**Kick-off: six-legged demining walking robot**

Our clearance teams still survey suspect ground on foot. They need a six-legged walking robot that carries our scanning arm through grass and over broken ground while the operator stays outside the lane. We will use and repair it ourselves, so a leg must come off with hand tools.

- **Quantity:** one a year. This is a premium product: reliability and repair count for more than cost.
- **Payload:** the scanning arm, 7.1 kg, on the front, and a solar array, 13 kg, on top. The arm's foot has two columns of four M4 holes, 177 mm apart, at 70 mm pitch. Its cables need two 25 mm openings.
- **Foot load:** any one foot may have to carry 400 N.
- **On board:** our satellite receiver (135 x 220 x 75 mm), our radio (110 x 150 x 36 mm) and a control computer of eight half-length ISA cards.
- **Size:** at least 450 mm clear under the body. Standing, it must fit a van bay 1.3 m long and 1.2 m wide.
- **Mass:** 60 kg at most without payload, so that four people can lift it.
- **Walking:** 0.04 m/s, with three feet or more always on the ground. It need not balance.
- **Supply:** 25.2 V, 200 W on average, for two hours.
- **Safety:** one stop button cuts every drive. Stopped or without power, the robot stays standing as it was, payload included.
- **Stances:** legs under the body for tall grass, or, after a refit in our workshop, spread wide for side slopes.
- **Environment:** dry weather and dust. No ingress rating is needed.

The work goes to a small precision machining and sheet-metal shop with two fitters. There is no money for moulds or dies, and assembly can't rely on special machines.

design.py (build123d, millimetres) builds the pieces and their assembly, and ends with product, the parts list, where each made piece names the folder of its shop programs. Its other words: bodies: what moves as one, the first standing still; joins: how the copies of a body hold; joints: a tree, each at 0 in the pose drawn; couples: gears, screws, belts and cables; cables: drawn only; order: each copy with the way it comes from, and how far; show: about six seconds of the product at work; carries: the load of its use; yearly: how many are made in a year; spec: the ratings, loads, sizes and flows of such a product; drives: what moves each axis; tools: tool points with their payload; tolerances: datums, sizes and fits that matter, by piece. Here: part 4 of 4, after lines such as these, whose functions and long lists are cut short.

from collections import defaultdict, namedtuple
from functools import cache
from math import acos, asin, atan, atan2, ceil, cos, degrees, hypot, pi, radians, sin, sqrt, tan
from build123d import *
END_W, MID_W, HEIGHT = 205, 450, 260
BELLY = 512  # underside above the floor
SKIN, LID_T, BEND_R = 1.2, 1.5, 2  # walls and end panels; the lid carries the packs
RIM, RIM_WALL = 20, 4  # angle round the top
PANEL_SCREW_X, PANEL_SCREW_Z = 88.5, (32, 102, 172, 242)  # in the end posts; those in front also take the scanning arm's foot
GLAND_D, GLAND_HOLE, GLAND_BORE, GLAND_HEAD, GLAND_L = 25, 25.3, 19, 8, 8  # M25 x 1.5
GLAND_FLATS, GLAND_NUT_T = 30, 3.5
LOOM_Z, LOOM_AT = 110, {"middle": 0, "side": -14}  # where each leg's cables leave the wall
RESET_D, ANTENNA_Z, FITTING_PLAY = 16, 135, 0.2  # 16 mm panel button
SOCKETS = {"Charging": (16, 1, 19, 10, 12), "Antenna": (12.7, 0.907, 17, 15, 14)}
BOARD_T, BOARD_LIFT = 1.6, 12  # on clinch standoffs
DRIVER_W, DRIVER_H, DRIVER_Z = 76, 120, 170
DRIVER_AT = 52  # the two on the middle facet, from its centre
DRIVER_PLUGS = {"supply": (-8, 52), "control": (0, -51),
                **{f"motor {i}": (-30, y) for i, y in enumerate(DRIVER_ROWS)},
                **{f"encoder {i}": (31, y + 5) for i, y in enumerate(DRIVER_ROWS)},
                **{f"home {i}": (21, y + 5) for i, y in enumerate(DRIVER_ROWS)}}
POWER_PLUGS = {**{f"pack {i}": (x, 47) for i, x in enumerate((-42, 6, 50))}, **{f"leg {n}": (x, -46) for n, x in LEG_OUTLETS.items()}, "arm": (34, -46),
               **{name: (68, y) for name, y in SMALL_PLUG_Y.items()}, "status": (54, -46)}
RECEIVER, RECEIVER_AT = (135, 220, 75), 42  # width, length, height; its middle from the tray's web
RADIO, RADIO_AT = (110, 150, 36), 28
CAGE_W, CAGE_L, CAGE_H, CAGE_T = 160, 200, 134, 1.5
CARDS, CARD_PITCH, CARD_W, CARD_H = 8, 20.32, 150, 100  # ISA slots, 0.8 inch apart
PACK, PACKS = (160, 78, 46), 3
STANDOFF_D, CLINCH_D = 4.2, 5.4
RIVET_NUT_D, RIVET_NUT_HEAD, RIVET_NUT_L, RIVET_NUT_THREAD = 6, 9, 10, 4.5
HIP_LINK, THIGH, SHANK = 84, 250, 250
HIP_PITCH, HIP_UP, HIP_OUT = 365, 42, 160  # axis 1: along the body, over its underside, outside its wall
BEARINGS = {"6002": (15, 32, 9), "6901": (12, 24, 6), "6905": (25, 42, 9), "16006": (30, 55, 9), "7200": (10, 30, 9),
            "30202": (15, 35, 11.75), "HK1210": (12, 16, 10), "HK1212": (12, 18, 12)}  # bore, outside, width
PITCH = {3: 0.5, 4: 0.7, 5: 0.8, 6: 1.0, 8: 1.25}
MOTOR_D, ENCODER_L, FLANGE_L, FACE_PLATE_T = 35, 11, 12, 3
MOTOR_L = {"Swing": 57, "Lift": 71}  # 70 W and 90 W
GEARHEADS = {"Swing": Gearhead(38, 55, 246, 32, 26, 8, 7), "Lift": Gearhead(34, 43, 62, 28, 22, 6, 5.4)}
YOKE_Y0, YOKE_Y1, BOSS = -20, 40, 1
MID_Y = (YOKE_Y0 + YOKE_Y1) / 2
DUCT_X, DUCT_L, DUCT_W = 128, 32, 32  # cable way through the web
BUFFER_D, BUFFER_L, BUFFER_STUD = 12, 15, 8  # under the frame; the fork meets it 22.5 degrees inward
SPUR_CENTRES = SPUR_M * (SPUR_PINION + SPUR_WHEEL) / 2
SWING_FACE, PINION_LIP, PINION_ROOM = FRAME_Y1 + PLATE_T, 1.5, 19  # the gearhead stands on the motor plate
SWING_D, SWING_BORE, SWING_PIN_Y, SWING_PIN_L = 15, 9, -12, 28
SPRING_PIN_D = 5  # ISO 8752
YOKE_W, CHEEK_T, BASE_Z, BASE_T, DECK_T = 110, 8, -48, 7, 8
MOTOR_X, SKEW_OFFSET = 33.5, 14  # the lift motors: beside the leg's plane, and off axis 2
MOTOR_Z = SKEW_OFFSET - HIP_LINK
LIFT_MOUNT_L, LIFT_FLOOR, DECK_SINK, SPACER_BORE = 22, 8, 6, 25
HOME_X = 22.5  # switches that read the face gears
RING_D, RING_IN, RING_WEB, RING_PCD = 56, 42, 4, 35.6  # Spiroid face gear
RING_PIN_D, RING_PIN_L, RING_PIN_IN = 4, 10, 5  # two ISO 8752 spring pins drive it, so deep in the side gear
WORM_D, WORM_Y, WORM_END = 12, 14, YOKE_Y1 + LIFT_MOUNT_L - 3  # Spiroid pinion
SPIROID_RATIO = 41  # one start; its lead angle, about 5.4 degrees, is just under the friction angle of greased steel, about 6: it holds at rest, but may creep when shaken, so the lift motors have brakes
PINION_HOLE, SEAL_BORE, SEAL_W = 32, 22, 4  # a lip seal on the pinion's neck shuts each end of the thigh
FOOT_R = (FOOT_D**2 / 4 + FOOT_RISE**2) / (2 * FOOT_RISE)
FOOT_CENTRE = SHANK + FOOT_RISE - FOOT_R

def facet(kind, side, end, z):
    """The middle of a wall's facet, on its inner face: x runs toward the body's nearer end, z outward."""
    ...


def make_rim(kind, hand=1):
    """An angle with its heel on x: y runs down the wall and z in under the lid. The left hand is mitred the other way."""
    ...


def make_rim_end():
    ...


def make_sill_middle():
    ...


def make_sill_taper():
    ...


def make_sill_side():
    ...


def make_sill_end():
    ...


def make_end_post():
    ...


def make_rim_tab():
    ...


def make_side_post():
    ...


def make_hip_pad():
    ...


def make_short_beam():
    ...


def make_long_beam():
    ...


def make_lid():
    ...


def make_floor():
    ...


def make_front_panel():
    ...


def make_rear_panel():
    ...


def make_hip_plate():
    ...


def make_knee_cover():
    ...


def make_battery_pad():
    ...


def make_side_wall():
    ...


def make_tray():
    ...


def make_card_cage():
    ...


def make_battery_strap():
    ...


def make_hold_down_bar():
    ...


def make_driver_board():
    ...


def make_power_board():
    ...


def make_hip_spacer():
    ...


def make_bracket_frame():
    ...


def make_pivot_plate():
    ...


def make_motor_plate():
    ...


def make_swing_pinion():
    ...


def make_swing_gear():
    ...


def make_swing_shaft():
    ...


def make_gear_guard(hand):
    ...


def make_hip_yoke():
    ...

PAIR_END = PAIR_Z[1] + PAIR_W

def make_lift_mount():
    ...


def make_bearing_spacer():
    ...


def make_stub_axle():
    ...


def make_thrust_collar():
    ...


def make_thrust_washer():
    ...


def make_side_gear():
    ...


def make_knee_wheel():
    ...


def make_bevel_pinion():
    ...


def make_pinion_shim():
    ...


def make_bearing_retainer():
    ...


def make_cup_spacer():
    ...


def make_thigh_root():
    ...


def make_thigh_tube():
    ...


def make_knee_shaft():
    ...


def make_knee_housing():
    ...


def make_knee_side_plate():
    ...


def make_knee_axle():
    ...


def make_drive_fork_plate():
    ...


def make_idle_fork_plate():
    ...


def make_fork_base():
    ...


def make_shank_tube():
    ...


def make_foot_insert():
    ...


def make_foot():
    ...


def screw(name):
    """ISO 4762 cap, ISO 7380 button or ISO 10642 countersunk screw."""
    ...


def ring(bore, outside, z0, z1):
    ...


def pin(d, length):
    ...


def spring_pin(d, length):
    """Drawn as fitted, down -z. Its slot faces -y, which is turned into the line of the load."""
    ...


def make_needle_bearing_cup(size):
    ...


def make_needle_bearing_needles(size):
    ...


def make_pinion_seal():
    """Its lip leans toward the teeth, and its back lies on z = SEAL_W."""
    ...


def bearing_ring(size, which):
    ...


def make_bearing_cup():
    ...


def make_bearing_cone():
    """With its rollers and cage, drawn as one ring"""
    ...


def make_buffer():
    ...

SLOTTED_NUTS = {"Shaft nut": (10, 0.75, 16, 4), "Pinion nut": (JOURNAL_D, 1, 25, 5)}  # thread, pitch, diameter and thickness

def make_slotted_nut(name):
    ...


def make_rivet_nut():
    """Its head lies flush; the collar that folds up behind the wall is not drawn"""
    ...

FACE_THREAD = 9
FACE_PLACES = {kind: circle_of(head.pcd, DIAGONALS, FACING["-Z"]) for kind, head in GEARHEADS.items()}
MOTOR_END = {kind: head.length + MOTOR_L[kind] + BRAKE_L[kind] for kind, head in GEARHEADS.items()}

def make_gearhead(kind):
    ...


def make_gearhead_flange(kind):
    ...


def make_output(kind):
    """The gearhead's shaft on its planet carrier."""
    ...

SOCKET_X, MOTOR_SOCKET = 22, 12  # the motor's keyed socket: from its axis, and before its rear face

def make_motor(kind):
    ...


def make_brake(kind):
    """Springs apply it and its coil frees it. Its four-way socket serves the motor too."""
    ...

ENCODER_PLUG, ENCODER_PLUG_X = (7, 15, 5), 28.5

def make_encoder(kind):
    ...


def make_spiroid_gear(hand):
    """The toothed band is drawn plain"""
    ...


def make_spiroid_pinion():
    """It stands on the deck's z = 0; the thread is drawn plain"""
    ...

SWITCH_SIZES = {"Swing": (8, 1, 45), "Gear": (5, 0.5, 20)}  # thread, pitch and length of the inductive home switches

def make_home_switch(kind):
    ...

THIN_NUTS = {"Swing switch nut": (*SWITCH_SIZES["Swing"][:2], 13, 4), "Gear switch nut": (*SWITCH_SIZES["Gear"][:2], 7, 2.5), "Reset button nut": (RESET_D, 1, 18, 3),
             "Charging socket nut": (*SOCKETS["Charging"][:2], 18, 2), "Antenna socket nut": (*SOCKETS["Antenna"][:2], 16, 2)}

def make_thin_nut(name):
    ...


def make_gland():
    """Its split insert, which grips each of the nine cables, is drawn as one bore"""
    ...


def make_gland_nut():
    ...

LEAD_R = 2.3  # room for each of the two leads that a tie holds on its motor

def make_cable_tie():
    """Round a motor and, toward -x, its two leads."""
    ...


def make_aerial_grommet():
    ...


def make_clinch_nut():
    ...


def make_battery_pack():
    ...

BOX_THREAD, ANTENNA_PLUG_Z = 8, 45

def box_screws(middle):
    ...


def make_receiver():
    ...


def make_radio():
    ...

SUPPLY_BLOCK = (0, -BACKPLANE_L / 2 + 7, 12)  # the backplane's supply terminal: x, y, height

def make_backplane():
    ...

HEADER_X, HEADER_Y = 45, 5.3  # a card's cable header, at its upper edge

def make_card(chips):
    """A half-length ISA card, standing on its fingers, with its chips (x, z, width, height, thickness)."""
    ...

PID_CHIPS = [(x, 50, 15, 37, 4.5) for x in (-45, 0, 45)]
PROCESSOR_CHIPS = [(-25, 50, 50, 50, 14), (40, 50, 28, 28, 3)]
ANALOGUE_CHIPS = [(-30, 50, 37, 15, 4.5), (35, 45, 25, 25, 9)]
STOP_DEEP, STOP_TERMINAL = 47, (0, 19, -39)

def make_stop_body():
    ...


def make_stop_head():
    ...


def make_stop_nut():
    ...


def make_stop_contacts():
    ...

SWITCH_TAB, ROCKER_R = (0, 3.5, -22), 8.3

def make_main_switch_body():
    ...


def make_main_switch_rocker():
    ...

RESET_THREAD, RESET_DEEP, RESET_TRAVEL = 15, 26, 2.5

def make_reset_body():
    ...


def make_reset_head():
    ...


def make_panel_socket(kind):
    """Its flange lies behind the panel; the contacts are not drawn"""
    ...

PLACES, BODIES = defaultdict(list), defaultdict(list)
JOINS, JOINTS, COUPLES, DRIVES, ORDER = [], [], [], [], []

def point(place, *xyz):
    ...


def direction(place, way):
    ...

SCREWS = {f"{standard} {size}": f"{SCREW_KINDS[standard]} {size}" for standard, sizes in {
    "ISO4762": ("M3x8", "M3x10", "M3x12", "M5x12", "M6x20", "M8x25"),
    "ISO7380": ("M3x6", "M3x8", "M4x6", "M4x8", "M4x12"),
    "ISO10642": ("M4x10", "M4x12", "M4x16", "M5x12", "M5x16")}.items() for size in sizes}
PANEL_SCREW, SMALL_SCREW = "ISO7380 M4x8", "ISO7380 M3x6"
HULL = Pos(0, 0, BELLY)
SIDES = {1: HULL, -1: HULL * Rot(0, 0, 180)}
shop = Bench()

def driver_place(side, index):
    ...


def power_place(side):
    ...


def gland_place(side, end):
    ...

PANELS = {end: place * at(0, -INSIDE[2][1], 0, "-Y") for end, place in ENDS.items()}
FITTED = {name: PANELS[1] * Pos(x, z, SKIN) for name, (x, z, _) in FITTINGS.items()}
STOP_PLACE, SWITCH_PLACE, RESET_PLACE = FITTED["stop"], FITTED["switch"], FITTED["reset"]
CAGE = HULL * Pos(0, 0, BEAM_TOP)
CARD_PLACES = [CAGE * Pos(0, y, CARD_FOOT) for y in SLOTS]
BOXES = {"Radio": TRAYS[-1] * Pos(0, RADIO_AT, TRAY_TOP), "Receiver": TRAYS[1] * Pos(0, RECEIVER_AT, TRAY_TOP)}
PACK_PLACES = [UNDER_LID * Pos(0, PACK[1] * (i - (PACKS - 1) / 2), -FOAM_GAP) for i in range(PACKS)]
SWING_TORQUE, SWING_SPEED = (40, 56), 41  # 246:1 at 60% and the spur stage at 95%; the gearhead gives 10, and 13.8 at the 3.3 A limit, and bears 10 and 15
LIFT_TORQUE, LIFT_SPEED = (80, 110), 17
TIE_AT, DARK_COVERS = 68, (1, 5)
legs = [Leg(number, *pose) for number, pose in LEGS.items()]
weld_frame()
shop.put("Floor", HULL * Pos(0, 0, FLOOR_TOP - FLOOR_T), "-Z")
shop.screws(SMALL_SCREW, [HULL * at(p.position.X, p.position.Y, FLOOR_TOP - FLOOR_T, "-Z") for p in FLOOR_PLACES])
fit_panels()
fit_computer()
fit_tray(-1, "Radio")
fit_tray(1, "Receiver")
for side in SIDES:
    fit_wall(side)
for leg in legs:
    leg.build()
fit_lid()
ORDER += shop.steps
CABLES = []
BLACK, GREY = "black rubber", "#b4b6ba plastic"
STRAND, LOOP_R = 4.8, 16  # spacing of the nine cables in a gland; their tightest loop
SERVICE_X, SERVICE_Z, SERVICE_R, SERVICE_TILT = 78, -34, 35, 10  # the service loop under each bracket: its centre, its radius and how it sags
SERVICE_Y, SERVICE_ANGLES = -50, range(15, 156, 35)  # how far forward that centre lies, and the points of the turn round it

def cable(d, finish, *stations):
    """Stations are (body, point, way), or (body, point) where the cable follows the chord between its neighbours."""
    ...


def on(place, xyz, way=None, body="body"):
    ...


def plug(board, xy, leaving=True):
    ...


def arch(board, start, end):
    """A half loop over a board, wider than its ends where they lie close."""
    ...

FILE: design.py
def wire_leg(leg):
    index = leg.end * leg.side + 1
    board, gland, wall, turn = driver_place(leg.side, index), gland_place(leg.side, leg.end), SIDES[leg.side], index - 1
    fixed = lambda u, y, z, way=None: on(leg.root, (leg.inward * u, y, z), way and (leg.inward * way[0], *way[1:]))
    swung = lambda u, y, z, way=None: on(leg.hip, (leg.inward * u, y, z), way and (leg.inward * way[0], *way[1:]), leg["hip"])
    down, aft, fore, inward, outward, slant = (0, 0, -1), (0, 1, 0), (0, -1, 0), (1, 0, 0), (-1, 0, 0), (-0.6, 0.8, 0)
    exit_y = MID_Y + abs(leg.end) * (HIP_PITCH - abs(point(gland)[1]))

    def run(name, d, finish, across, high, *outside):
        a, z = across * STRAND, high * STRAND
        y = a * (1 if leg.end < 0 else -1) * leg.side
        xy = DRIVER_PLUGS[name]
        inside = {-1: [on(wall, (150 + a, -125, LOOM_Z + z)), on(wall, (74 - y, -250, LOOM_Z + z), "-Y")],
                  0: arch(board, xy, (DRIVER_AT + y, LOOM_Z - DRIVER_Z + z)),
                  1: [on(wall, (74 + y, 255, LOOM_Z + z), "+Y")]}[turn]
        cable(d, finish, plug(board, xy), *inside, fixed(HIP_OUT + GLAND_L, exit_y + a, LOOM_Z - HIP_UP + z, outward),
              fixed(HIP_OUT - GLAND_HEAD, exit_y + a, LOOM_Z - HIP_UP + z, outward), *outside)

    def under_bracket(u, y):
        """Down through the spacer's duct, then forward and back in a service loop, which hangs untied and pays out as the leg swings outward."""
        lane = Pos(SERVICE_X, SERVICE_Y, SERVICE_Z - y / 2) * Rot(SERVICE_TILT, -SERVICE_TILT, 0)
        bend = [lane * Rot(0, 0, -angle) for angle in SERVICE_ANGLES]
        return [fixed(DUCT_X + u - 2, MID_Y + y + (exit_y - MID_Y) / 4, 36), fixed(DUCT_X + u, MID_Y + y, 0, down), fixed(DUCT_X + u - 3, y - 10, SERVICE_Z + 9 - y / 2),
                *[fixed(*point(place, SERVICE_R + u, 0, 0), direction(place, fore)) for place in bend]]

    motor_y = YOKE_Y1 + LIFT_MOUNT_L + MOTOR_END["Lift"]
    tied = lambda u: swung(u, YOKE_Y1 + LIFT_MOUNT_L + TIE_AT, MOTOR_Z + MOTOR_D / 2 + LEAD_R, aft)
    socket = lambda s: [tied(s * (MOTOR_X + LEAD_R)), swung(s * MOTOR_X, motor_y - MOTOR_SOCKET + 1.5, MOTOR_Z + SOCKET_X, aft)]
    encoder = lambda s: [fixed(112, exit_y + 24 + 3 * s, 70 - 1.5 * s), fixed(36, 74 + 3 * s, 46), fixed(3 * s - 1, 86, 6), swung(14 * s, 98, -34),  # by way of axis 1
                         tied(s * (MOTOR_X - LEAD_R)), *[swung(s * MOTOR_X, motor_y + y, MOTOR_Z + ENCODER_PLUG_X, aft) for y in (-MOTOR_SOCKET, (ENCODER_L - ENCODER_PLUG[2]) / 2)]]
    switch = lambda u: swung(u, 0, BASE_Z - BASE_T + SWITCH_SIZES["Gear"][2], down)
    swing_y = SWING_FACE + MOTOR_END["Swing"]
    run("motor 0", 5, GREY, 0, 0, fixed(118, exit_y + 22, 60), fixed(50, 150, 42), fixed(SPUR_CENTRES - SOCKET_X, swing_y - MOTOR_SOCKET / 2, 6, down))
    run("encoder 0", 4, GREY, 1, 0, fixed(118, exit_y + 28, 60), fixed(44, 168, 45), fixed(SPUR_CENTRES - ENCODER_PLUG_X, swing_y + ENCODER_L / 2, ENCODER_PLUG[1] / 2, down))
    run("home 0", 2.5, BLACK, -1, 1, fixed(122, (exit_y + MID_Y) / 2, 56), fixed(92, MID_Y, 32), fixed(70, MID_Y, 12),
        fixed(SWING_D / 2 + 1 + SWITCH_SIZES["Swing"][2], MID_Y, 0, outward))
    run("motor 1", 4.5, BLACK, 1, -1, *under_bracket(-3, 6), swung(44, 2, -38), swung(31, 36, -40, aft), swung(MOTOR_X, 72, -44), *socket(1))
    run("motor 2", 4.5, BLACK, 0, -1, *under_bracket(3, 5), swung(33, -1, -40, slant), swung(10, 9, -38, outward), swung(-16, 8, -38, outward), swung(-MOTOR_X - 6, 36, -40, aft), *socket(-1))
    run("encoder 1", 4, GREY, 1, 1, *encoder(1))
    run("encoder 2", 4, GREY, 0, 1, *encoder(-1))
    run("home 1", 2.5, BLACK, -1, -1, *under_bracket(3, -5), swung(24, -13, -23, aft), switch(HOME_X))
    run("home 2", 2.5, BLACK, -1, 0, *under_bracket(-3, -4), swung(30, -3, -31, slant), swung(10, 6, -26, outward), swung(-11, 2, -24, outward), switch(-HOME_X))

    card = 1 + index if leg.side > 0 else 6 - index
    header = on(CARD_PLACES[card], (leg.side * HEADER_X, HEADER_Y, CARD_H), "+Z")
    cable(1.5, GREY, header, on(CARD_PLACES[card], (leg.side * 88, HEADER_Y, CARD_H + 18)), on(board, (0, -35, 62)), plug(board, DRIVER_PLUGS["control"], False))
    feed = POWER_PLUGS[f"leg {leg.number}"]
    x, y, _ = point(POWER, *feed, 64)
    lane = leg.side * (98 + 7 * (1 - leg.end))
    way = [] if leg.side > 0 else [on(HULL, (-60, y, 62), "-X")]
    way += [] if leg.number == 2 else [on(HULL, (lane, -62, 62), "+Y")]
    cable(5.5, BLACK, plug(POWER, feed), on(HULL, (x, y, 104), "-Z"), *way, on(board, (-8, -10, 78)), plug(board, DRIVER_PLUGS["supply"], False))


POWER = power_place(1)

def wire_body():
    for i, place in enumerate(PACK_PLACES):  # each lead has a spare loop, so that the lid can be lifted and stood beside the body
        xy, y, z = POWER_PLUGS[f"pack {i}"], point(place)[1], 230 - 9 * i
        cable(8 if i < 2 else 5, BLACK, on(place, (-PACK[0] / 2, 0, -PACK[2] / 2), "-X"), on(HULL, (-PACK[0] / 2 - 37 - 9 * i, y - 42, z), "-Y"), on(HULL, (-60, -172, z), "+X"),
              on(HULL, (60 - 30 * i, -130 - 12 * i, z), "+X"), plug(POWER, xy, False))

    def down_the_side(name, z):
        """From the power board along the right side, over the long beam."""
        x, y, height = point(POWER, *POWER_PLUGS[name], 52)
        return [plug(POWER, POWER_PLUGS[name]), on(HULL, (x, y, height - BELLY - 30), "-Z"), on(HULL, (88, -110, z), "+Y"), on(HULL, (88, 95, z), "+Y")]

    ends = {"switch": (SWITCH_PLACE, (0, 0, SWITCH_TAB[2])), "reset": (RESET_PLACE, (0, 0, -RESET_DEEP)), "charge": (FITTED["Charging"], (0, 0, -SKIN - SOCKETS["Charging"][-1]))}
    for i, (name, (place, tail)) in enumerate(ends.items()):
        z = 49 + 5 * i
        cable(5 if name == "charge" else 4, BLACK, *down_the_side(name, z), on(HULL, (76, 220, z), "+Y"), on(HULL, (76, 345, z), "+Y"),
              on(HULL, (point(place)[0] + 22, 372 + 4 * i, z + 8)), on(place, tail, "+Z"))
    cable(4, BLACK, *down_the_side("stop", 64), on(HULL, (76, 220, 64), "+Y"), on(HULL, (76, 345, 64), "+Y"), on(HULL, (40, 385, 66), "-X"),
          on(STOP_PLACE, (0, -STOP_TERMINAL[1], STOP_TERMINAL[2]), "+Y"))
    terminal = (*SUPPLY_BLOCK[:2], BOARD_LIFT + BOARD_T + SUPPLY_BLOCK[2])
    cable(4, BLACK, plug(POWER, POWER_PLUGS["computer"]), on(HULL, (48, -150, 204)), on(CAGE, (24, SUPPLY_BLOCK[1], CAGE_H - 10), "-Z"), on(CAGE, terminal, "-Z"))
    socket = lambda box, size, x, z, way: on(BOXES[box], (x, size[1] / 2 + 8, z), way)
    cable(4, BLACK, plug(POWER, POWER_PLUGS["radio"]), on(HULL, (45, -182, 196)), socket("Radio", RADIO, 25, 16, "-Y"))
    cable(4, BLACK, *down_the_side("receiver", 69), on(HULL, (45, 142, 125)), socket("Receiver", RECEIVER, -25, 25, "-Y"))
    cable(4, GREY, plug(POWER, POWER_PLUGS["status"]), on(HULL, (88, -150, 165)), on(HULL, (84, -90, 196), "+Y"), on(HULL, (66, 45, 196)),
          on(CARD_PLACES[-1], (HEADER_X, HEADER_Y, CARD_H), "-Z"))
    cable(3, BLACK, socket("Receiver", RECEIVER, 0, ANTENNA_PLUG_Z, "+Y"), on(HULL, (-42, 152, 196), "-X"), on(HULL, (-82, 200, 180), "+Y"), on(HULL, (-82, 350, 145), "+Y"),
          on(FITTED["Antenna"], (0, 0, -SKIN - SOCKETS["Antenna"][-1]), "+Z"))
    header = lambda x: on(CARD_PLACES[0], (x, HEADER_Y, CARD_H), "-Z")
    cable(4, GREY, socket("Radio", RADIO, -25, 16, "+Y"), on(HULL, (-HEADER_X, -100, 192), "+Y"), header(-HEADER_X))
    cable(4, GREY, socket("Receiver", RECEIVER, 25, 25, "+Y"), on(HULL, (-25, 100, 196), "-Y"), on(HULL, (25, -40, 196)), header(HEADER_X))


for leg in legs:
    wire_leg(leg)
wire_body()

STROKE, STEP_UP, CRAB, SWING_OUT, WAYPOINTS = 120, 20, 3, 70, 8
TRIPODS = ((1, 4, 5), (2, 3, 6))


def foothold(leg, along):
    """A foot's y in its leg's frame, and the leg's swing, at the front (1) or the rear (-1) of its stroke."""
    return along * STROKE / 2 * (-1 if leg.end < 0 else 1) - STROKE / 4, along * leg.side * CRAB


def stance(leg, y, swing, up):
    """Joint values that put a foot there, so far over the floor."""
    down = (BELLY + HIP_UP - FOOT_R - up) / cos(radians(swing)) - HIP_LINK
    knee = acos((y**2 + down**2 - THIGH**2 - FOOT_CENTRE**2) / (2 * THIGH * FOOT_CENTRE))
    lift = atan2(y, down) - atan2(FOOT_CENTRE * sin(knee), THIGH + FOOT_CENTRE * cos(knee))
    return {leg["swing"]: round(swing - leg.swing, 2), leg["lift"]: round(degrees(lift) - leg.lift, 2), leg["knee"]: round(degrees(knee) - leg.knee, 2)}


def gait(half, share):
    """One tripod swings forward through the air while the other carries the body and pushes back; in the first half step that one waits."""
    move = {}
    for leg in legs:
        swings = leg.number in TRIPODS[half]
        standing = THIGH * sin(radians(leg.lift)) + FOOT_CENTRE * sin(radians(leg.lift + leg.knee)), leg.swing
        start, end = (standing, foothold(leg, 1)) if swings else (foothold(leg, 1), foothold(leg, -1))
        if swings or half:
            move |= stance(leg, *(a + (b - a) * share for a, b in zip(start, end)), swings * STEP_UP * sin(pi * share))
    if half:
        move["swing 6"] += SWING_OUT * share  # a rear leg has room to swing right out
    return move


def timed(moves):
    """Each move takes as long as its busiest motor needs; a side gear turns by lift and knee together."""
    now = defaultdict(float)
    for move in moves:
        turn = lambda joint: abs(move.get(joint, now[joint]) - now[joint])
        seconds = max(max((turn(leg["lift"]) + turn(leg["knee"])) / LIFT_SPEED, turn(leg["swing"]) / SWING_SPEED) for leg in legs)
        now.update(move)
        yield {"move": move, "seconds": ceil(20 * seconds) / 20, "steady": True}


SHOW = list(timed(gait(half, share) for half in range(2) for share in (i / WAYPOINTS for i in range(1, WAYPOINTS + 1))))


# ---------------------------------------------------------------- the product
def copies(name, piece):
    return [place * piece for place in PLACES[name]]


def made(names, material, finish):
    return {name: {"folder": name.lower().replace(" ", "_").replace("-", "_"), "material": material, "finish": finish} for name in names}


def thread(place, d, depth, male=False, pitch=None):
    return {"male": male, "d": d, "pitch": pitch or PITCH[d], "from": point(place), "to": point(place, 0, 0, -depth)}


def bought(name, material, finish, grams, threads=(), **more):
    return {"bought": name, "material": material, "finish": finish, "grams": grams, **({"threads": list(threads)} if threads else {}), **more}


def gearmotor_parts(kind, watts, rating, gearhead_grams, motor_grams, brake=""):
    head = GEARHEADS[kind]
    name = f"DC gear motor 24 V {watts} W, {MOTOR_D} x {MOTOR_L[kind]}, planetary gearhead {head.d} mm {head.ratio}:1 {rating} N m, {brake}encoder 500 lines"
    return {f"{kind} gearhead": bought(name, "steel C45", "steel", gearhead_grams, [thread(p, 3, FACE_THREAD) for p in FACE_PLACES[kind]]),
            f"{kind} gearhead flange": bought(name, "aluminium 6061-T6", "#3f6fb5 paint", 15),
            f"{kind} motor": bought(name, "steel C45", "black paint", motor_grams),
            **({f"{kind} brake": bought(name, "steel C45", "black paint", 45)} if brake else {}),
            f"{kind} encoder": bought(name, "PA6", "black plastic", 15),
            f"{kind} gearhead shaft": bought(name, "steel C45", "steel", round(0.28 * head.shaft**2))}


def bearing_parts(size, kind, **grams):
    name = f"{kind} {size}, {' x '.join(map(str, BEARINGS[size]))}"
    return {f"Bearing {size} {part}": bought(name, "case-hardening steel 16MnCr5" if part == "cup" else "bearing steel 100Cr6", "steel", g) for part, g in grams.items()}


def spiroid_set(hand):
    name, steel, end = f"self-locking Spiroid reducer set {SPIROID_RATIO}:1, {hand} hand, face gear {RING_D} mm", "case-hardening steel 16MnCr5", WORM_END - YOKE_Y1
    return {f"Spiroid gear {hand}": bought(name, steel, DARK, 78),
            f"Spiroid pinion {hand}": bought(name, steel, DARK, 32, [thread(Pos(0, 0, end), 10, end - PAIR_END + 1.5, True, 0.75)])}


def home_switch(kind, grams):
    d, pitch, length = SWITCH_SIZES[kind]
    name = f"inductive proximity switch M{d} x {pitch}, range 1.5 mm, PNP, 10-30 V"
    return bought(name, "stainless steel 304", "stainless steel", grams, [thread(Pos(0, 0, length), d, length, True, pitch)])


def thin_nut(name, grams):
    d, pitch, flats, thickness = THIN_NUTS[name]
    return bought(f"thin lock nut M{d} x {pitch}, {flats} across flats" if "switch" in name else FITTING_NAMES[name.split()[0]], "stainless steel 304", "stainless steel", grams,
                  [thread(Pos(0, 0, thickness), d, thickness, False, pitch)])


def slotted_nut(name, grams):
    d, pitch, outside, thickness = SLOTTED_NUTS[name]
    return bought(f"slotted shaft lock nut M{d} x {pitch}, {outside} x {thickness}", "steel C45", DARK, grams, [thread(Pos(0, 0, thickness), d, thickness, False, pitch)])


def panel_socket(kind, grams):
    d, pitch, _, before, _ = SOCKETS[kind]
    return bought(FITTING_NAMES[kind], "brass", "steel", grams, [thread(Pos(0, 0, before), d, before + 0.5, True, pitch)])


RED, BARE, DARK = "#c8201a paint", "aluminium", "blackened steel"
STOP_BUTTON = "emergency stop button for a 22 mm hole, red mushroom, twist release, 1 NC 10 A"
MAIN_SWITCH = "round rocker switch, hole 20, on-off, 10 A 250 V"
FITTING_NAMES = {"Reset": "panel push button 16 mm, momentary, flush, 1 NO 3 A", "Charging": "circular panel socket GX16, 4 pins, 5 A",
                 "Antenna": "TNC bulkhead socket, 50 ohm, thread 1/2-28"}
ARM_KG, ARRAY_KG = 7.1, 13  # the scanning arm bolts through the front panel into its posts, the solar array through the lid into the rim
FOOT_LOAD = 400  # N on a front foot at the end of a tripod's 300 mm stroke, with both
LIFT_LOAD = 64  # N m, with the thigh level in the insect set-up
ANGULAR_BEARING = "angular contact ball bearing 7200 B, sealed, 10 x 30 x 9"
TAPER_BEARING = "single-row tapered roller bearing 30202 J2, bore 15, outside 35, 11.75 wide"
PIECES = {
    **made(["Rim middle", "Rim taper right", "Rim taper left", "Rim side right", "Rim side left", "Short beam", "Long beam"], "aluminium 6063-T6", BARE),
    **made(["Rim end", "Sill middle", "Sill taper", "Sill side", "Sill end", "End post", "Side post", "Hip pad", "Rim tab"], "aluminium 6061-T6", BARE),
    **made(["Side wall", "Front panel", "Rear panel", "Lid"], "aluminium 5052-H32", RED),
    **made(["Floor", "Tray", "Card cage", "Battery strap", "Hip plate", "Knee cover", "Bearing retainer"], "aluminium 5052-H32", BARE),
    "Dark knee cover": {"folder": "knee_cover", "material": "aluminium 5052-H32", "finish": "black anodised"},
    **made(["Battery pad"], "foam", "black foam"),
    **made(["Hold-down bar"], "acetal (POM)", "white plastic"),
    **made(["Driver board", "Power board"], "FR4", "green"),
    **made(["Hip spacer", "Bracket frame", "Pivot plate", "Motor plate", "Hip yoke", "Lift mount", "Thigh root",
            "Knee housing", "Knee side plate"], "aluminium 7075-T6", BARE),
    **made(["Drive fork plate", "Idle fork plate", "Fork base"], "aluminium 7075-T6", RED),
    **made(["Thigh tube", "Shank tube", "Foot insert"], "aluminium 6061-T6", RED),
    **made(["Knee shaft", "Cup spacer"], "aluminium 7075-T6", BARE),
    **made(["Pinion shim", "Bearing spacer"], "stainless steel 304", "stainless steel"),
    **made(["Gear guard right", "Gear guard left"], "PA12", "grey plastic"),
    **made(["Thrust collar", "Thrust washer"], "phosphor bronze", "bronze"),
    **made(["Foot"], "rubber", "#2e3033 rubber"),
    **made(["Swing shaft", "Knee axle"], "alloy steel 42CrMo4", "steel"),
    **made(["Stub axle"], "case-hardening steel 16MnCr5", "steel"),
    **made(["Swing pinion", "Swing gear", "Side gear", "Knee wheel", "Bevel pinion"], "case-hardening steel 16MnCr5", DARK),
    "Battery pack": bought("lithium-ion pack 7S 25.2 V 8 Ah, 30 A, with protection board and thermistor", "PP", "white plastic", 1150),
    **gearmotor_parts("Swing", 70, 10, 290, 275, "spring-applied brake 0.04 N m, "),
    **gearmotor_parts("Lift", 90, 6, 190, 340, "spring-applied brake 0.04 N m, "),
    **spiroid_set("right"),
    **spiroid_set("left"),
    "Swing home switch": home_switch("Swing", 14),
    "Gear home switch": home_switch("Gear", 4),
    **{name: thin_nut(name, grams) for name, grams in zip(THIN_NUTS, (3, 0.5, 1.9, 1.3, 1.5))},
    **{f"Bearing {size} {which}": {"bought": f"BEARING {size}"} for size in ("6002", "6901") for which in ("inner", "outer")},
    **bearing_parts("6905", "sealed deep groove ball bearing", inner=14, outer=28),  # C0 4.5 kN, for 2.5 at the rated torques
    **bearing_parts("16006", "sealed deep groove ball bearing", inner=28, outer=57),  # C0 7.3 kN, for 2.3 radial and 1.2 axial
    **bearing_parts("HK1210", "drawn cup needle bearing", cup=2.53, needles=2.07),
    **bearing_parts("HK1212", "drawn cup needle bearing", cup=5.5, needles=4.5),
    "Bearing 7200 inner": bought(ANGULAR_BEARING, "bearing steel 100Cr6", "steel", 13),
    "Bearing 7200 outer": bought(ANGULAR_BEARING, "bearing steel 100Cr6", "steel", 17),
    "Bearing 30202 inner": bought(TAPER_BEARING, "bearing steel 100Cr6", "steel", 33),
    "Bearing 30202 outer": bought(TAPER_BEARING, "bearing steel 100Cr6", "steel", 20),
    "Pinion seal": bought(f"radial shaft seal {SEAL_BORE} x {PINION_HOLE} x {SEAL_W}, single lip, NBR", "rubber NBR", "black rubber", 3),
    **{name: {"bought": size, **({"finish": DARK} if size == PANEL_SCREW else {})} for size, name in SCREWS.items()},
    **{f"Dowel {d}x{length}": bought(f"hardened dowel pin {d} m6 x {length}, steel, ISO 8734", "bearing steel 100Cr6", "steel", grams)
       for d, length, grams in ((4, 6, 0.59), (4, 10, 0.99), (6, 16, 3.5), (6, 20, 4.4))},
    "Spring pin 4x10": bought(f"slotted spring pin ISO 8752 {RING_PIN_D} x {RING_PIN_L}, heavy duty, 11.24 kN", "spring steel", DARK, 0.6),
    "Spring pin 5x28": bought(f"slotted spring pin ISO 8752 5 x {SWING_PIN_L}, heavy duty, 17.54 kN", "spring steel", DARK, 2.6),
    "Shaft nut": slotted_nut("Shaft nut", 3.3),
    "Pinion nut": slotted_nut("Pinion nut", 10),
    "Swing buffer": bought(f"rubber buffer {BUFFER_D} x {BUFFER_L}, 90 Shore A, with a stud M4 x {BUFFER_STUD}", "rubber", "black rubber", 3.5, [thread(Pos(), 4, BUFFER_STUD, True)]),
    "Rivet nut": bought("blind rivet nut M4, countersunk head, sheet 1.5-3.5, steel", "mild steel S235", "zinc steel", 1.2,
                        [thread(Pos(0, 0, RIVET_NUT_THREAD - RIVET_NUT_L), 4, RIVET_NUT_THREAD)]),
    "Standoff": {"bought": f"STANDOFF M3x{BOARD_LIFT}"},
    "Clinch nut": {"bought": "CLINCH M4"},
    "Gland": bought("split cable gland M25 x 1.5 with a strain-relief insert for nine cables", "PA6", "black plastic", 9, [thread(Pos(0, 0, -0.5), GLAND_D, GLAND_L - 0.5, True, 1.5)]),
    "Gland nut": bought("hex lock nut M25x1.5, 30 across flats, 3.5 high", "PA6", "black plastic", 1.2, [thread(Pos(0, 0, GLAND_NUT_T), GLAND_D, GLAND_NUT_T, False, 1.5)]),
    "Cable tie": bought("cable tie 3.6 x 200, nylon, 180 N", "PA6", "black plastic", 0.9, flexible=True),
    "Aerial grommet": bought("rubber grommet for a 25 mm hole, 25 x 10, 1.5 mm panel", "rubber", "grey rubber", 4, flexible=True),
    "Receiver": bought("differential GPS receiver 10-30 V 6 W", "ABS", "#e6b80f plastic", 900, [thread(p, 4, BOX_THREAD) for p in box_screws(RECEIVER_AT)]),
    "Radio": bought("radio Ethernet bridge 10-30 V 4 W", "ABS", "#2c5aa0 plastic", 300, [thread(p, 4, BOX_THREAD) for p in box_screws(RADIO_AT)]),
    "Backplane": bought("passive ISA backplane, 8 slots, with 10-30 V input converter", "FR4", "#1f6b3a plastic", 260),
    "Processor card": bought("half-size industrial PC card 5 V 10 W", "FR4", "#1f6b3a plastic", 200),
    "Axis card": bought("three-axis PID control card, ISA, 5 V 2 W", "FR4", "#1f6b3a plastic", 90),
    "Analogue card": bought("analogue and digital input card, ISA, 5 V 2 W", "FR4", "#1f6b3a plastic", 100),
    "Stop button body": bought(STOP_BUTTON, "PA6", "yellow plastic", 14, [thread(Pos(0, 0, -0.5), 22, 12.5, True, 1.5)]),
    "Stop button head": bought(STOP_BUTTON, "PA6", "red plastic", 14),
    "Stop button nut": bought(STOP_BUTTON, "PA6", "grey plastic", 4, [thread(Pos(0, 0, -SKIN), 22, 6, False, 1.5)]),
    "Stop button contacts": bought(STOP_BUTTON, "PA6", "grey plastic", 17),
    "Main switch body": bought(MAIN_SWITCH, "PA6", "black plastic", 4.1),
    "Main switch rocker": bought(MAIN_SWITCH, "PC", "black plastic", 1.6),
    "Reset button body": bought(FITTING_NAMES["Reset"], "stainless steel 304", "stainless steel", 13, [thread(Pos(0, 0, -0.5), RESET_D, RESET_THREAD - 0.5, True, 1)]),
    "Reset button head": bought(FITTING_NAMES["Reset"], "stainless steel 304", "stainless steel", 2),
    "Charging socket": panel_socket("Charging", 12),
    "Antenna socket": panel_socket("Antenna", 13),
}

if __name__ == "__main__":
    assembly = Compound(children=[
        *copies("Rim middle", make_rim("middle")),  # Rim middle
        *copies("Rim taper right", make_rim("taper")),  # Rim taper right
        *copies("Rim taper left", make_rim("taper", -1)),  # Rim taper left
        *copies("Rim side right", make_rim("side")),  # Rim side right
        *copies("Rim side left", make_rim("side", -1)),  # Rim side left
        *copies("Short beam", make_short_beam()),  # Short beam
        *copies("Long beam", make_long_beam()),  # Long beam
        *copies("Rim end", make_rim_end()),  # Rim end
        *copies("Sill middle", make_sill_middle()),  # Sill middle
        *copies("Sill taper", make_sill_taper()),  # Sill taper
        *copies("Sill side", make_sill_side()),  # Sill side
        *copies("Sill end", make_sill_end()),  # Sill end
        *copies("End post", make_end_post()),  # End post
        *copies("Side post", make_side_post()),  # Side post
        *copies("Hip pad", make_hip_pad()),  # Hip pad
        *copies("Rim tab", make_rim_tab()),  # Rim tab
        *copies("Side wall", make_side_wall()),  # Side wall
        *copies("Front panel", make_front_panel()),  # Front panel
        *copies("Rear panel", make_rear_panel()),  # Rear panel
        *copies("Lid", make_lid()),  # Lid
        *copies("Floor", make_floor()),  # Floor
        *copies("Tray", make_tray()),  # Tray
        *copies("Card cage", make_card_cage()),  # Card cage
        *copies("Battery strap", make_battery_strap()),  # Battery strap
        *copies("Hip plate", make_hip_plate()),  # Hip plate
        *copies("Knee cover", make_knee_cover()),  # Knee cover
        *copies("Bearing retainer", make_bearing_retainer()),  # Bearing retainer
        *copies("Dark knee cover", make_knee_cover()),  # Dark knee cover
        *copies("Battery pad", make_battery_pad()),  # Battery pad
        *copies("Hold-down bar", make_hold_down_bar()),  # Hold-down bar
        *copies("Driver board", make_driver_board()),  # Driver board
        *copies("Power board", make_power_board()),  # Power board
        *copies("Hip spacer", make_hip_spacer()),  # Hip spacer
        *copies("Bracket frame", make_bracket_frame()),  # Bracket frame
        *copies("Pivot plate", make_pivot_plate()),  # Pivot plate
        *copies("Motor plate", make_motor_plate()),  # Motor plate
        *copies("Hip yoke", make_hip_yoke()),  # Hip yoke
        *copies("Lift mount", make_lift_mount()),  # Lift mount
        *copies("Thigh root", make_thigh_root()),  # Thigh root
        *copies("Knee housing", make_knee_housing()),  # Knee housing
        *copies("Knee side plate", make_knee_side_plate()),  # Knee side plate
        *copies("Drive fork plate", make_drive_fork_plate()),  # Drive fork plate
        *copies("Idle fork plate", make_idle_fork_plate()),  # Idle fork plate
        *copies("Fork base", make_fork_base()),  # Fork base
        *copies("Thigh tube", make_thigh_tube()),  # Thigh tube
        *copies("Shank tube", make_shank_tube()),  # Shank tube
        *copies("Foot insert", make_foot_insert()),  # Foot insert
        *copies("Knee shaft", make_knee_shaft()),  # Knee shaft
        *copies("Bearing spacer", make_bearing_spacer()),  # Bearing spacer
        *copies("Cup spacer", make_cup_spacer()),  # Cup spacer
        *copies("Pinion shim", make_pinion_shim()),  # Pinion shim
        *copies("Gear guard right", make_gear_guard("right")),  # Gear guard right
        *copies("Gear guard left", make_gear_guard("left")),  # Gear guard left
        *copies("Thrust collar", make_thrust_collar()),  # Thrust collar
        *copies("Thrust washer", make_thrust_washer()),  # Thrust washer
        *copies("Foot", make_foot()),  # Foot
        *copies("Swing shaft", make_swing_shaft()),  # Swing shaft
        *copies("Knee axle", make_knee_axle()),  # Knee axle
        *copies("Stub axle", make_stub_axle()),  # Stub axle
        *copies("Swing pinion", make_swing_pinion()),  # Swing pinion
        *copies("Swing gear", make_swing_gear()),  # Swing gear
        *copies("Side gear", make_side_gear()),  # Side gear
        *copies("Knee wheel", make_knee_wheel()),  # Knee wheel
        *copies("Bevel pinion", make_bevel_pinion()),  # Bevel pinion
        *copies("Battery pack", make_battery_pack()),  # Battery pack
        *copies("Swing gearhead", make_gearhead("Swing")),  # Swing gearhead
        *copies("Swing gearhead flange", make_gearhead_flange("Swing")),  # Swing gearhead flange
        *copies("Swing motor", make_motor("Swing")),  # Swing motor
        *copies("Swing brake", make_brake("Swing")),  # Swing brake
        *copies("Swing encoder", make_encoder("Swing")),  # Swing encoder
        *copies("Swing gearhead shaft", make_output("Swing")),  # Swing gearhead shaft
        *copies("Lift gearhead", make_gearhead("Lift")),  # Lift gearhead
        *copies("Lift gearhead flange", make_gearhead_flange("Lift")),  # Lift gearhead flange
        *copies("Lift motor", make_motor("Lift")),  # Lift motor
        *copies("Lift brake", make_brake("Lift")),  # Lift brake
        *copies("Lift encoder", make_encoder("Lift")),  # Lift encoder
        *copies("Lift gearhead shaft", make_output("Lift")),  # Lift gearhead shaft
        *copies("Spiroid gear right", make_spiroid_gear("right")),  # Spiroid gear right
        *copies("Spiroid pinion right", make_spiroid_pinion()),  # Spiroid pinion right
        *copies("Spiroid gear left", make_spiroid_gear("left")),  # Spiroid gear left
        *copies("Spiroid pinion left", make_spiroid_pinion()),  # Spiroid pinion left
        *copies("Swing home switch", make_home_switch("Swing")),  # Swing home switch
        *copies("Gear home switch", make_home_switch("Gear")),  # Gear home switch
        *copies("Swing switch nut", make_thin_nut("Swing switch nut")),  # Swing switch nut
        *copies("Gear switch nut", make_thin_nut("Gear switch nut")),  # Gear switch nut
        *copies("Reset button nut", make_thin_nut("Reset button nut")),  # Reset button nut
        *copies("Charging socket nut", make_thin_nut("Charging socket nut")),  # Charging socket nut
        *copies("Antenna socket nut", make_thin_nut("Antenna socket nut")),  # Antenna socket nut
        *copies("Bearing 6002 inner", bearing_ring("6002", "inner")),  # Bearing 6002 inner
        *copies("Bearing 6002 outer", bearing_ring("6002", "outer")),  # Bearing 6002 outer
        *copies("Bearing 16006 inner", bearing_ring("16006", "inner")),  # Bearing 16006 inner
        *copies("Bearing 16006 outer", bearing_ring("16006", "outer")),  # Bearing 16006 outer
        *copies("Bearing 6901 inner", bearing_ring("6901", "inner")),  # Bearing 6901 inner
        *copies("Bearing 6901 outer", bearing_ring("6901", "outer")),  # Bearing 6901 outer
        *copies("Bearing 6905 inner", bearing_ring("6905", "inner")),  # Bearing 6905 inner
        *copies("Bearing 6905 outer", bearing_ring("6905", "outer")),  # Bearing 6905 outer
        *copies("Bearing 7200 inner", bearing_ring("7200", "inner")),  # Bearing 7200 inner
        *copies("Bearing 7200 outer", bearing_ring("7200", "outer")),  # Bearing 7200 outer
        *copies("Bearing 30202 inner", make_bearing_cone()),  # Bearing 30202 inner
        *copies("Bearing 30202 outer", make_bearing_cup()),  # Bearing 30202 outer
        *copies("Bearing HK1210 cup", make_needle_bearing_cup("HK1210")),  # Bearing HK1210 cup
        *copies("Bearing HK1210 needles", make_needle_bearing_needles("HK1210")),  # Bearing HK1210 needles
        *copies("Bearing HK1212 cup", make_needle_bearing_cup("HK1212")),  # Bearing HK1212 cup
        *copies("Bearing HK1212 needles", make_needle_bearing_needles("HK1212")),  # Bearing HK1212 needles
        *copies("Pinion seal", make_pinion_seal()),  # Pinion seal
        *copies("Cap screw M3x8", screw("ISO4762 M3x8")),  # Cap screw M3x8
        *copies("Cap screw M3x10", screw("ISO4762 M3x10")),  # Cap screw M3x10
        *copies("Cap screw M3x12", screw("ISO4762 M3x12")),  # Cap screw M3x12
        *copies("Cap screw M5x12", screw("ISO4762 M5x12")),  # Cap screw M5x12
        *copies("Cap screw M6x20", screw("ISO4762 M6x20")),  # Cap screw M6x20
        *copies("Cap screw M8x25", screw("ISO4762 M8x25")),  # Cap screw M8x25
        *copies("Button screw M3x6", screw("ISO7380 M3x6")),  # Button screw M3x6
        *copies("Button screw M3x8", screw("ISO7380 M3x8")),  # Button screw M3x8
        *copies("Button screw M4x6", screw("ISO7380 M4x6")),  # Button screw M4x6
        *copies("Button screw M4x8", screw("ISO7380 M4x8")),  # Button screw M4x8
        *copies("Button screw M4x12", screw("ISO7380 M4x12")),  # Button screw M4x12
        *copies("Countersunk screw M4x10", screw("ISO10642 M4x10")),  # Countersunk screw M4x10
        *copies("Countersunk screw M4x12", screw("ISO10642 M4x12")),  # Countersunk screw M4x12
        *copies("Countersunk screw M4x16", screw("ISO10642 M4x16")),  # Countersunk screw M4x16
        *copies("Countersunk screw M5x12", screw("ISO10642 M5x12")),  # Countersunk screw M5x12
        *copies("Countersunk screw M5x16", screw("ISO10642 M5x16")),  # Countersunk screw M5x16
        *copies("Dowel 4x6", pin(4, 6)),  # Dowel 4x6
        *copies("Dowel 4x10", pin(4, 10)),  # Dowel 4x10
        *copies("Dowel 6x16", pin(6, 16)),  # Dowel 6x16
        *copies("Dowel 6x20", pin(6, 20)),  # Dowel 6x20
        *copies("Spring pin 4x10", spring_pin(RING_PIN_D, RING_PIN_L)),  # Spring pin 4x10
        *copies("Spring pin 5x28", spring_pin(SPRING_PIN_D, SWING_PIN_L)),  # Spring pin 5x28
        *copies("Shaft nut", make_slotted_nut("Shaft nut")),  # Shaft nut
        *copies("Pinion nut", make_slotted_nut("Pinion nut")),  # Pinion nut
        *copies("Swing buffer", make_buffer()),  # Swing buffer
        *copies("Rivet nut", make_rivet_nut()),  # Rivet nut
        *copies("Standoff", ring(3, STANDOFF_D, 0, BOARD_LIFT)),  # Standoff
        *copies("Clinch nut", make_clinch_nut()),  # Clinch nut
        *copies("Gland", make_gland()),  # Gland
        *copies("Gland nut", make_gland_nut()),  # Gland nut
        *copies("Cable tie", make_cable_tie()),  # Cable tie
        *copies("Aerial grommet", make_aerial_grommet()),  # Aerial grommet
        *copies("Receiver", make_receiver()),  # Receiver
        *copies("Radio", make_radio()),  # Radio
        *copies("Backplane", make_backplane()),  # Backplane
        *copies("Processor card", make_card(PROCESSOR_CHIPS)),  # Processor card
        *copies("Axis card", make_card(PID_CHIPS)),  # Axis card
        *copies("Analogue card", make_card(ANALOGUE_CHIPS)),  # Analogue card
        *copies("Stop button body", make_stop_body()),  # Stop button body
        *copies("Stop button head", make_stop_head()),  # Stop button head
        *copies("Stop button nut", make_stop_nut()),  # Stop button nut
        *copies("Stop button contacts", make_stop_contacts()),  # Stop button contacts
        *copies("Main switch body", make_main_switch_body()),  # Main switch body
        *copies("Main switch rocker", make_main_switch_rocker()),  # Main switch rocker
        *copies("Reset button body", make_reset_body()),  # Reset button body
        *copies("Reset button head", make_reset_head()),  # Reset button head
        *copies("Charging socket", make_panel_socket("Charging")),  # Charging socket
        *copies("Antenna socket", make_panel_socket("Antenna")),  # Antenna socket
    ])

product = {
    "name": "Six-legged demining walker",
    "yearly": 1,
    "pieces": PIECES,
    "bodies": {"body": [], **{body: held for body, held in BODIES.items() if body != "body"}},
    "joins": JOINS,
    "joints": JOINTS,
    "couples": COUPLES,
    "drives": DRIVES,
    "tolerances": {"together": [["Fork base", "Drive fork plate"], ["Fork base", "Idle fork plate"]]},
    "cables": CABLES,
    "order": ORDER,
    "show": SHOW,
    "tools": [{"on": "End post-1", "at": point(PANELS[-1], 0, sum(PANEL_SCREW_Z) / len(PANEL_SCREW_Z), SKIN), "payload_kg": ARM_KG},
              *[{"on": f"Rim middle-{i}", "at": point(HULL * facet("middle", side, 1, HEIGHT), 0, 0, -RIM / 2), "payload_kg": ARRAY_KG / 2} for i, side in enumerate(SIDES, 1)]],
    "carries": [{"on": ["End post-1", "End post-2"], "newtons": round(ARM_KG * 9.81)}, {"on": ["Rim middle-1", "Rim middle-2"], "newtons": round(ARRAY_KG * 9.81)}],
    "spec": {"grams": 51800, "volts": 25.2, "watts": 200, "run_hours": 2,  # mean power; 300 W at the peak
             "loads": [{"on": "Foot-3", "newtons": FOOT_LOAD, "way": [0, 0, 1]}, {"joint": "lift 3", "newton_metres": LIFT_LOAD}]},
}
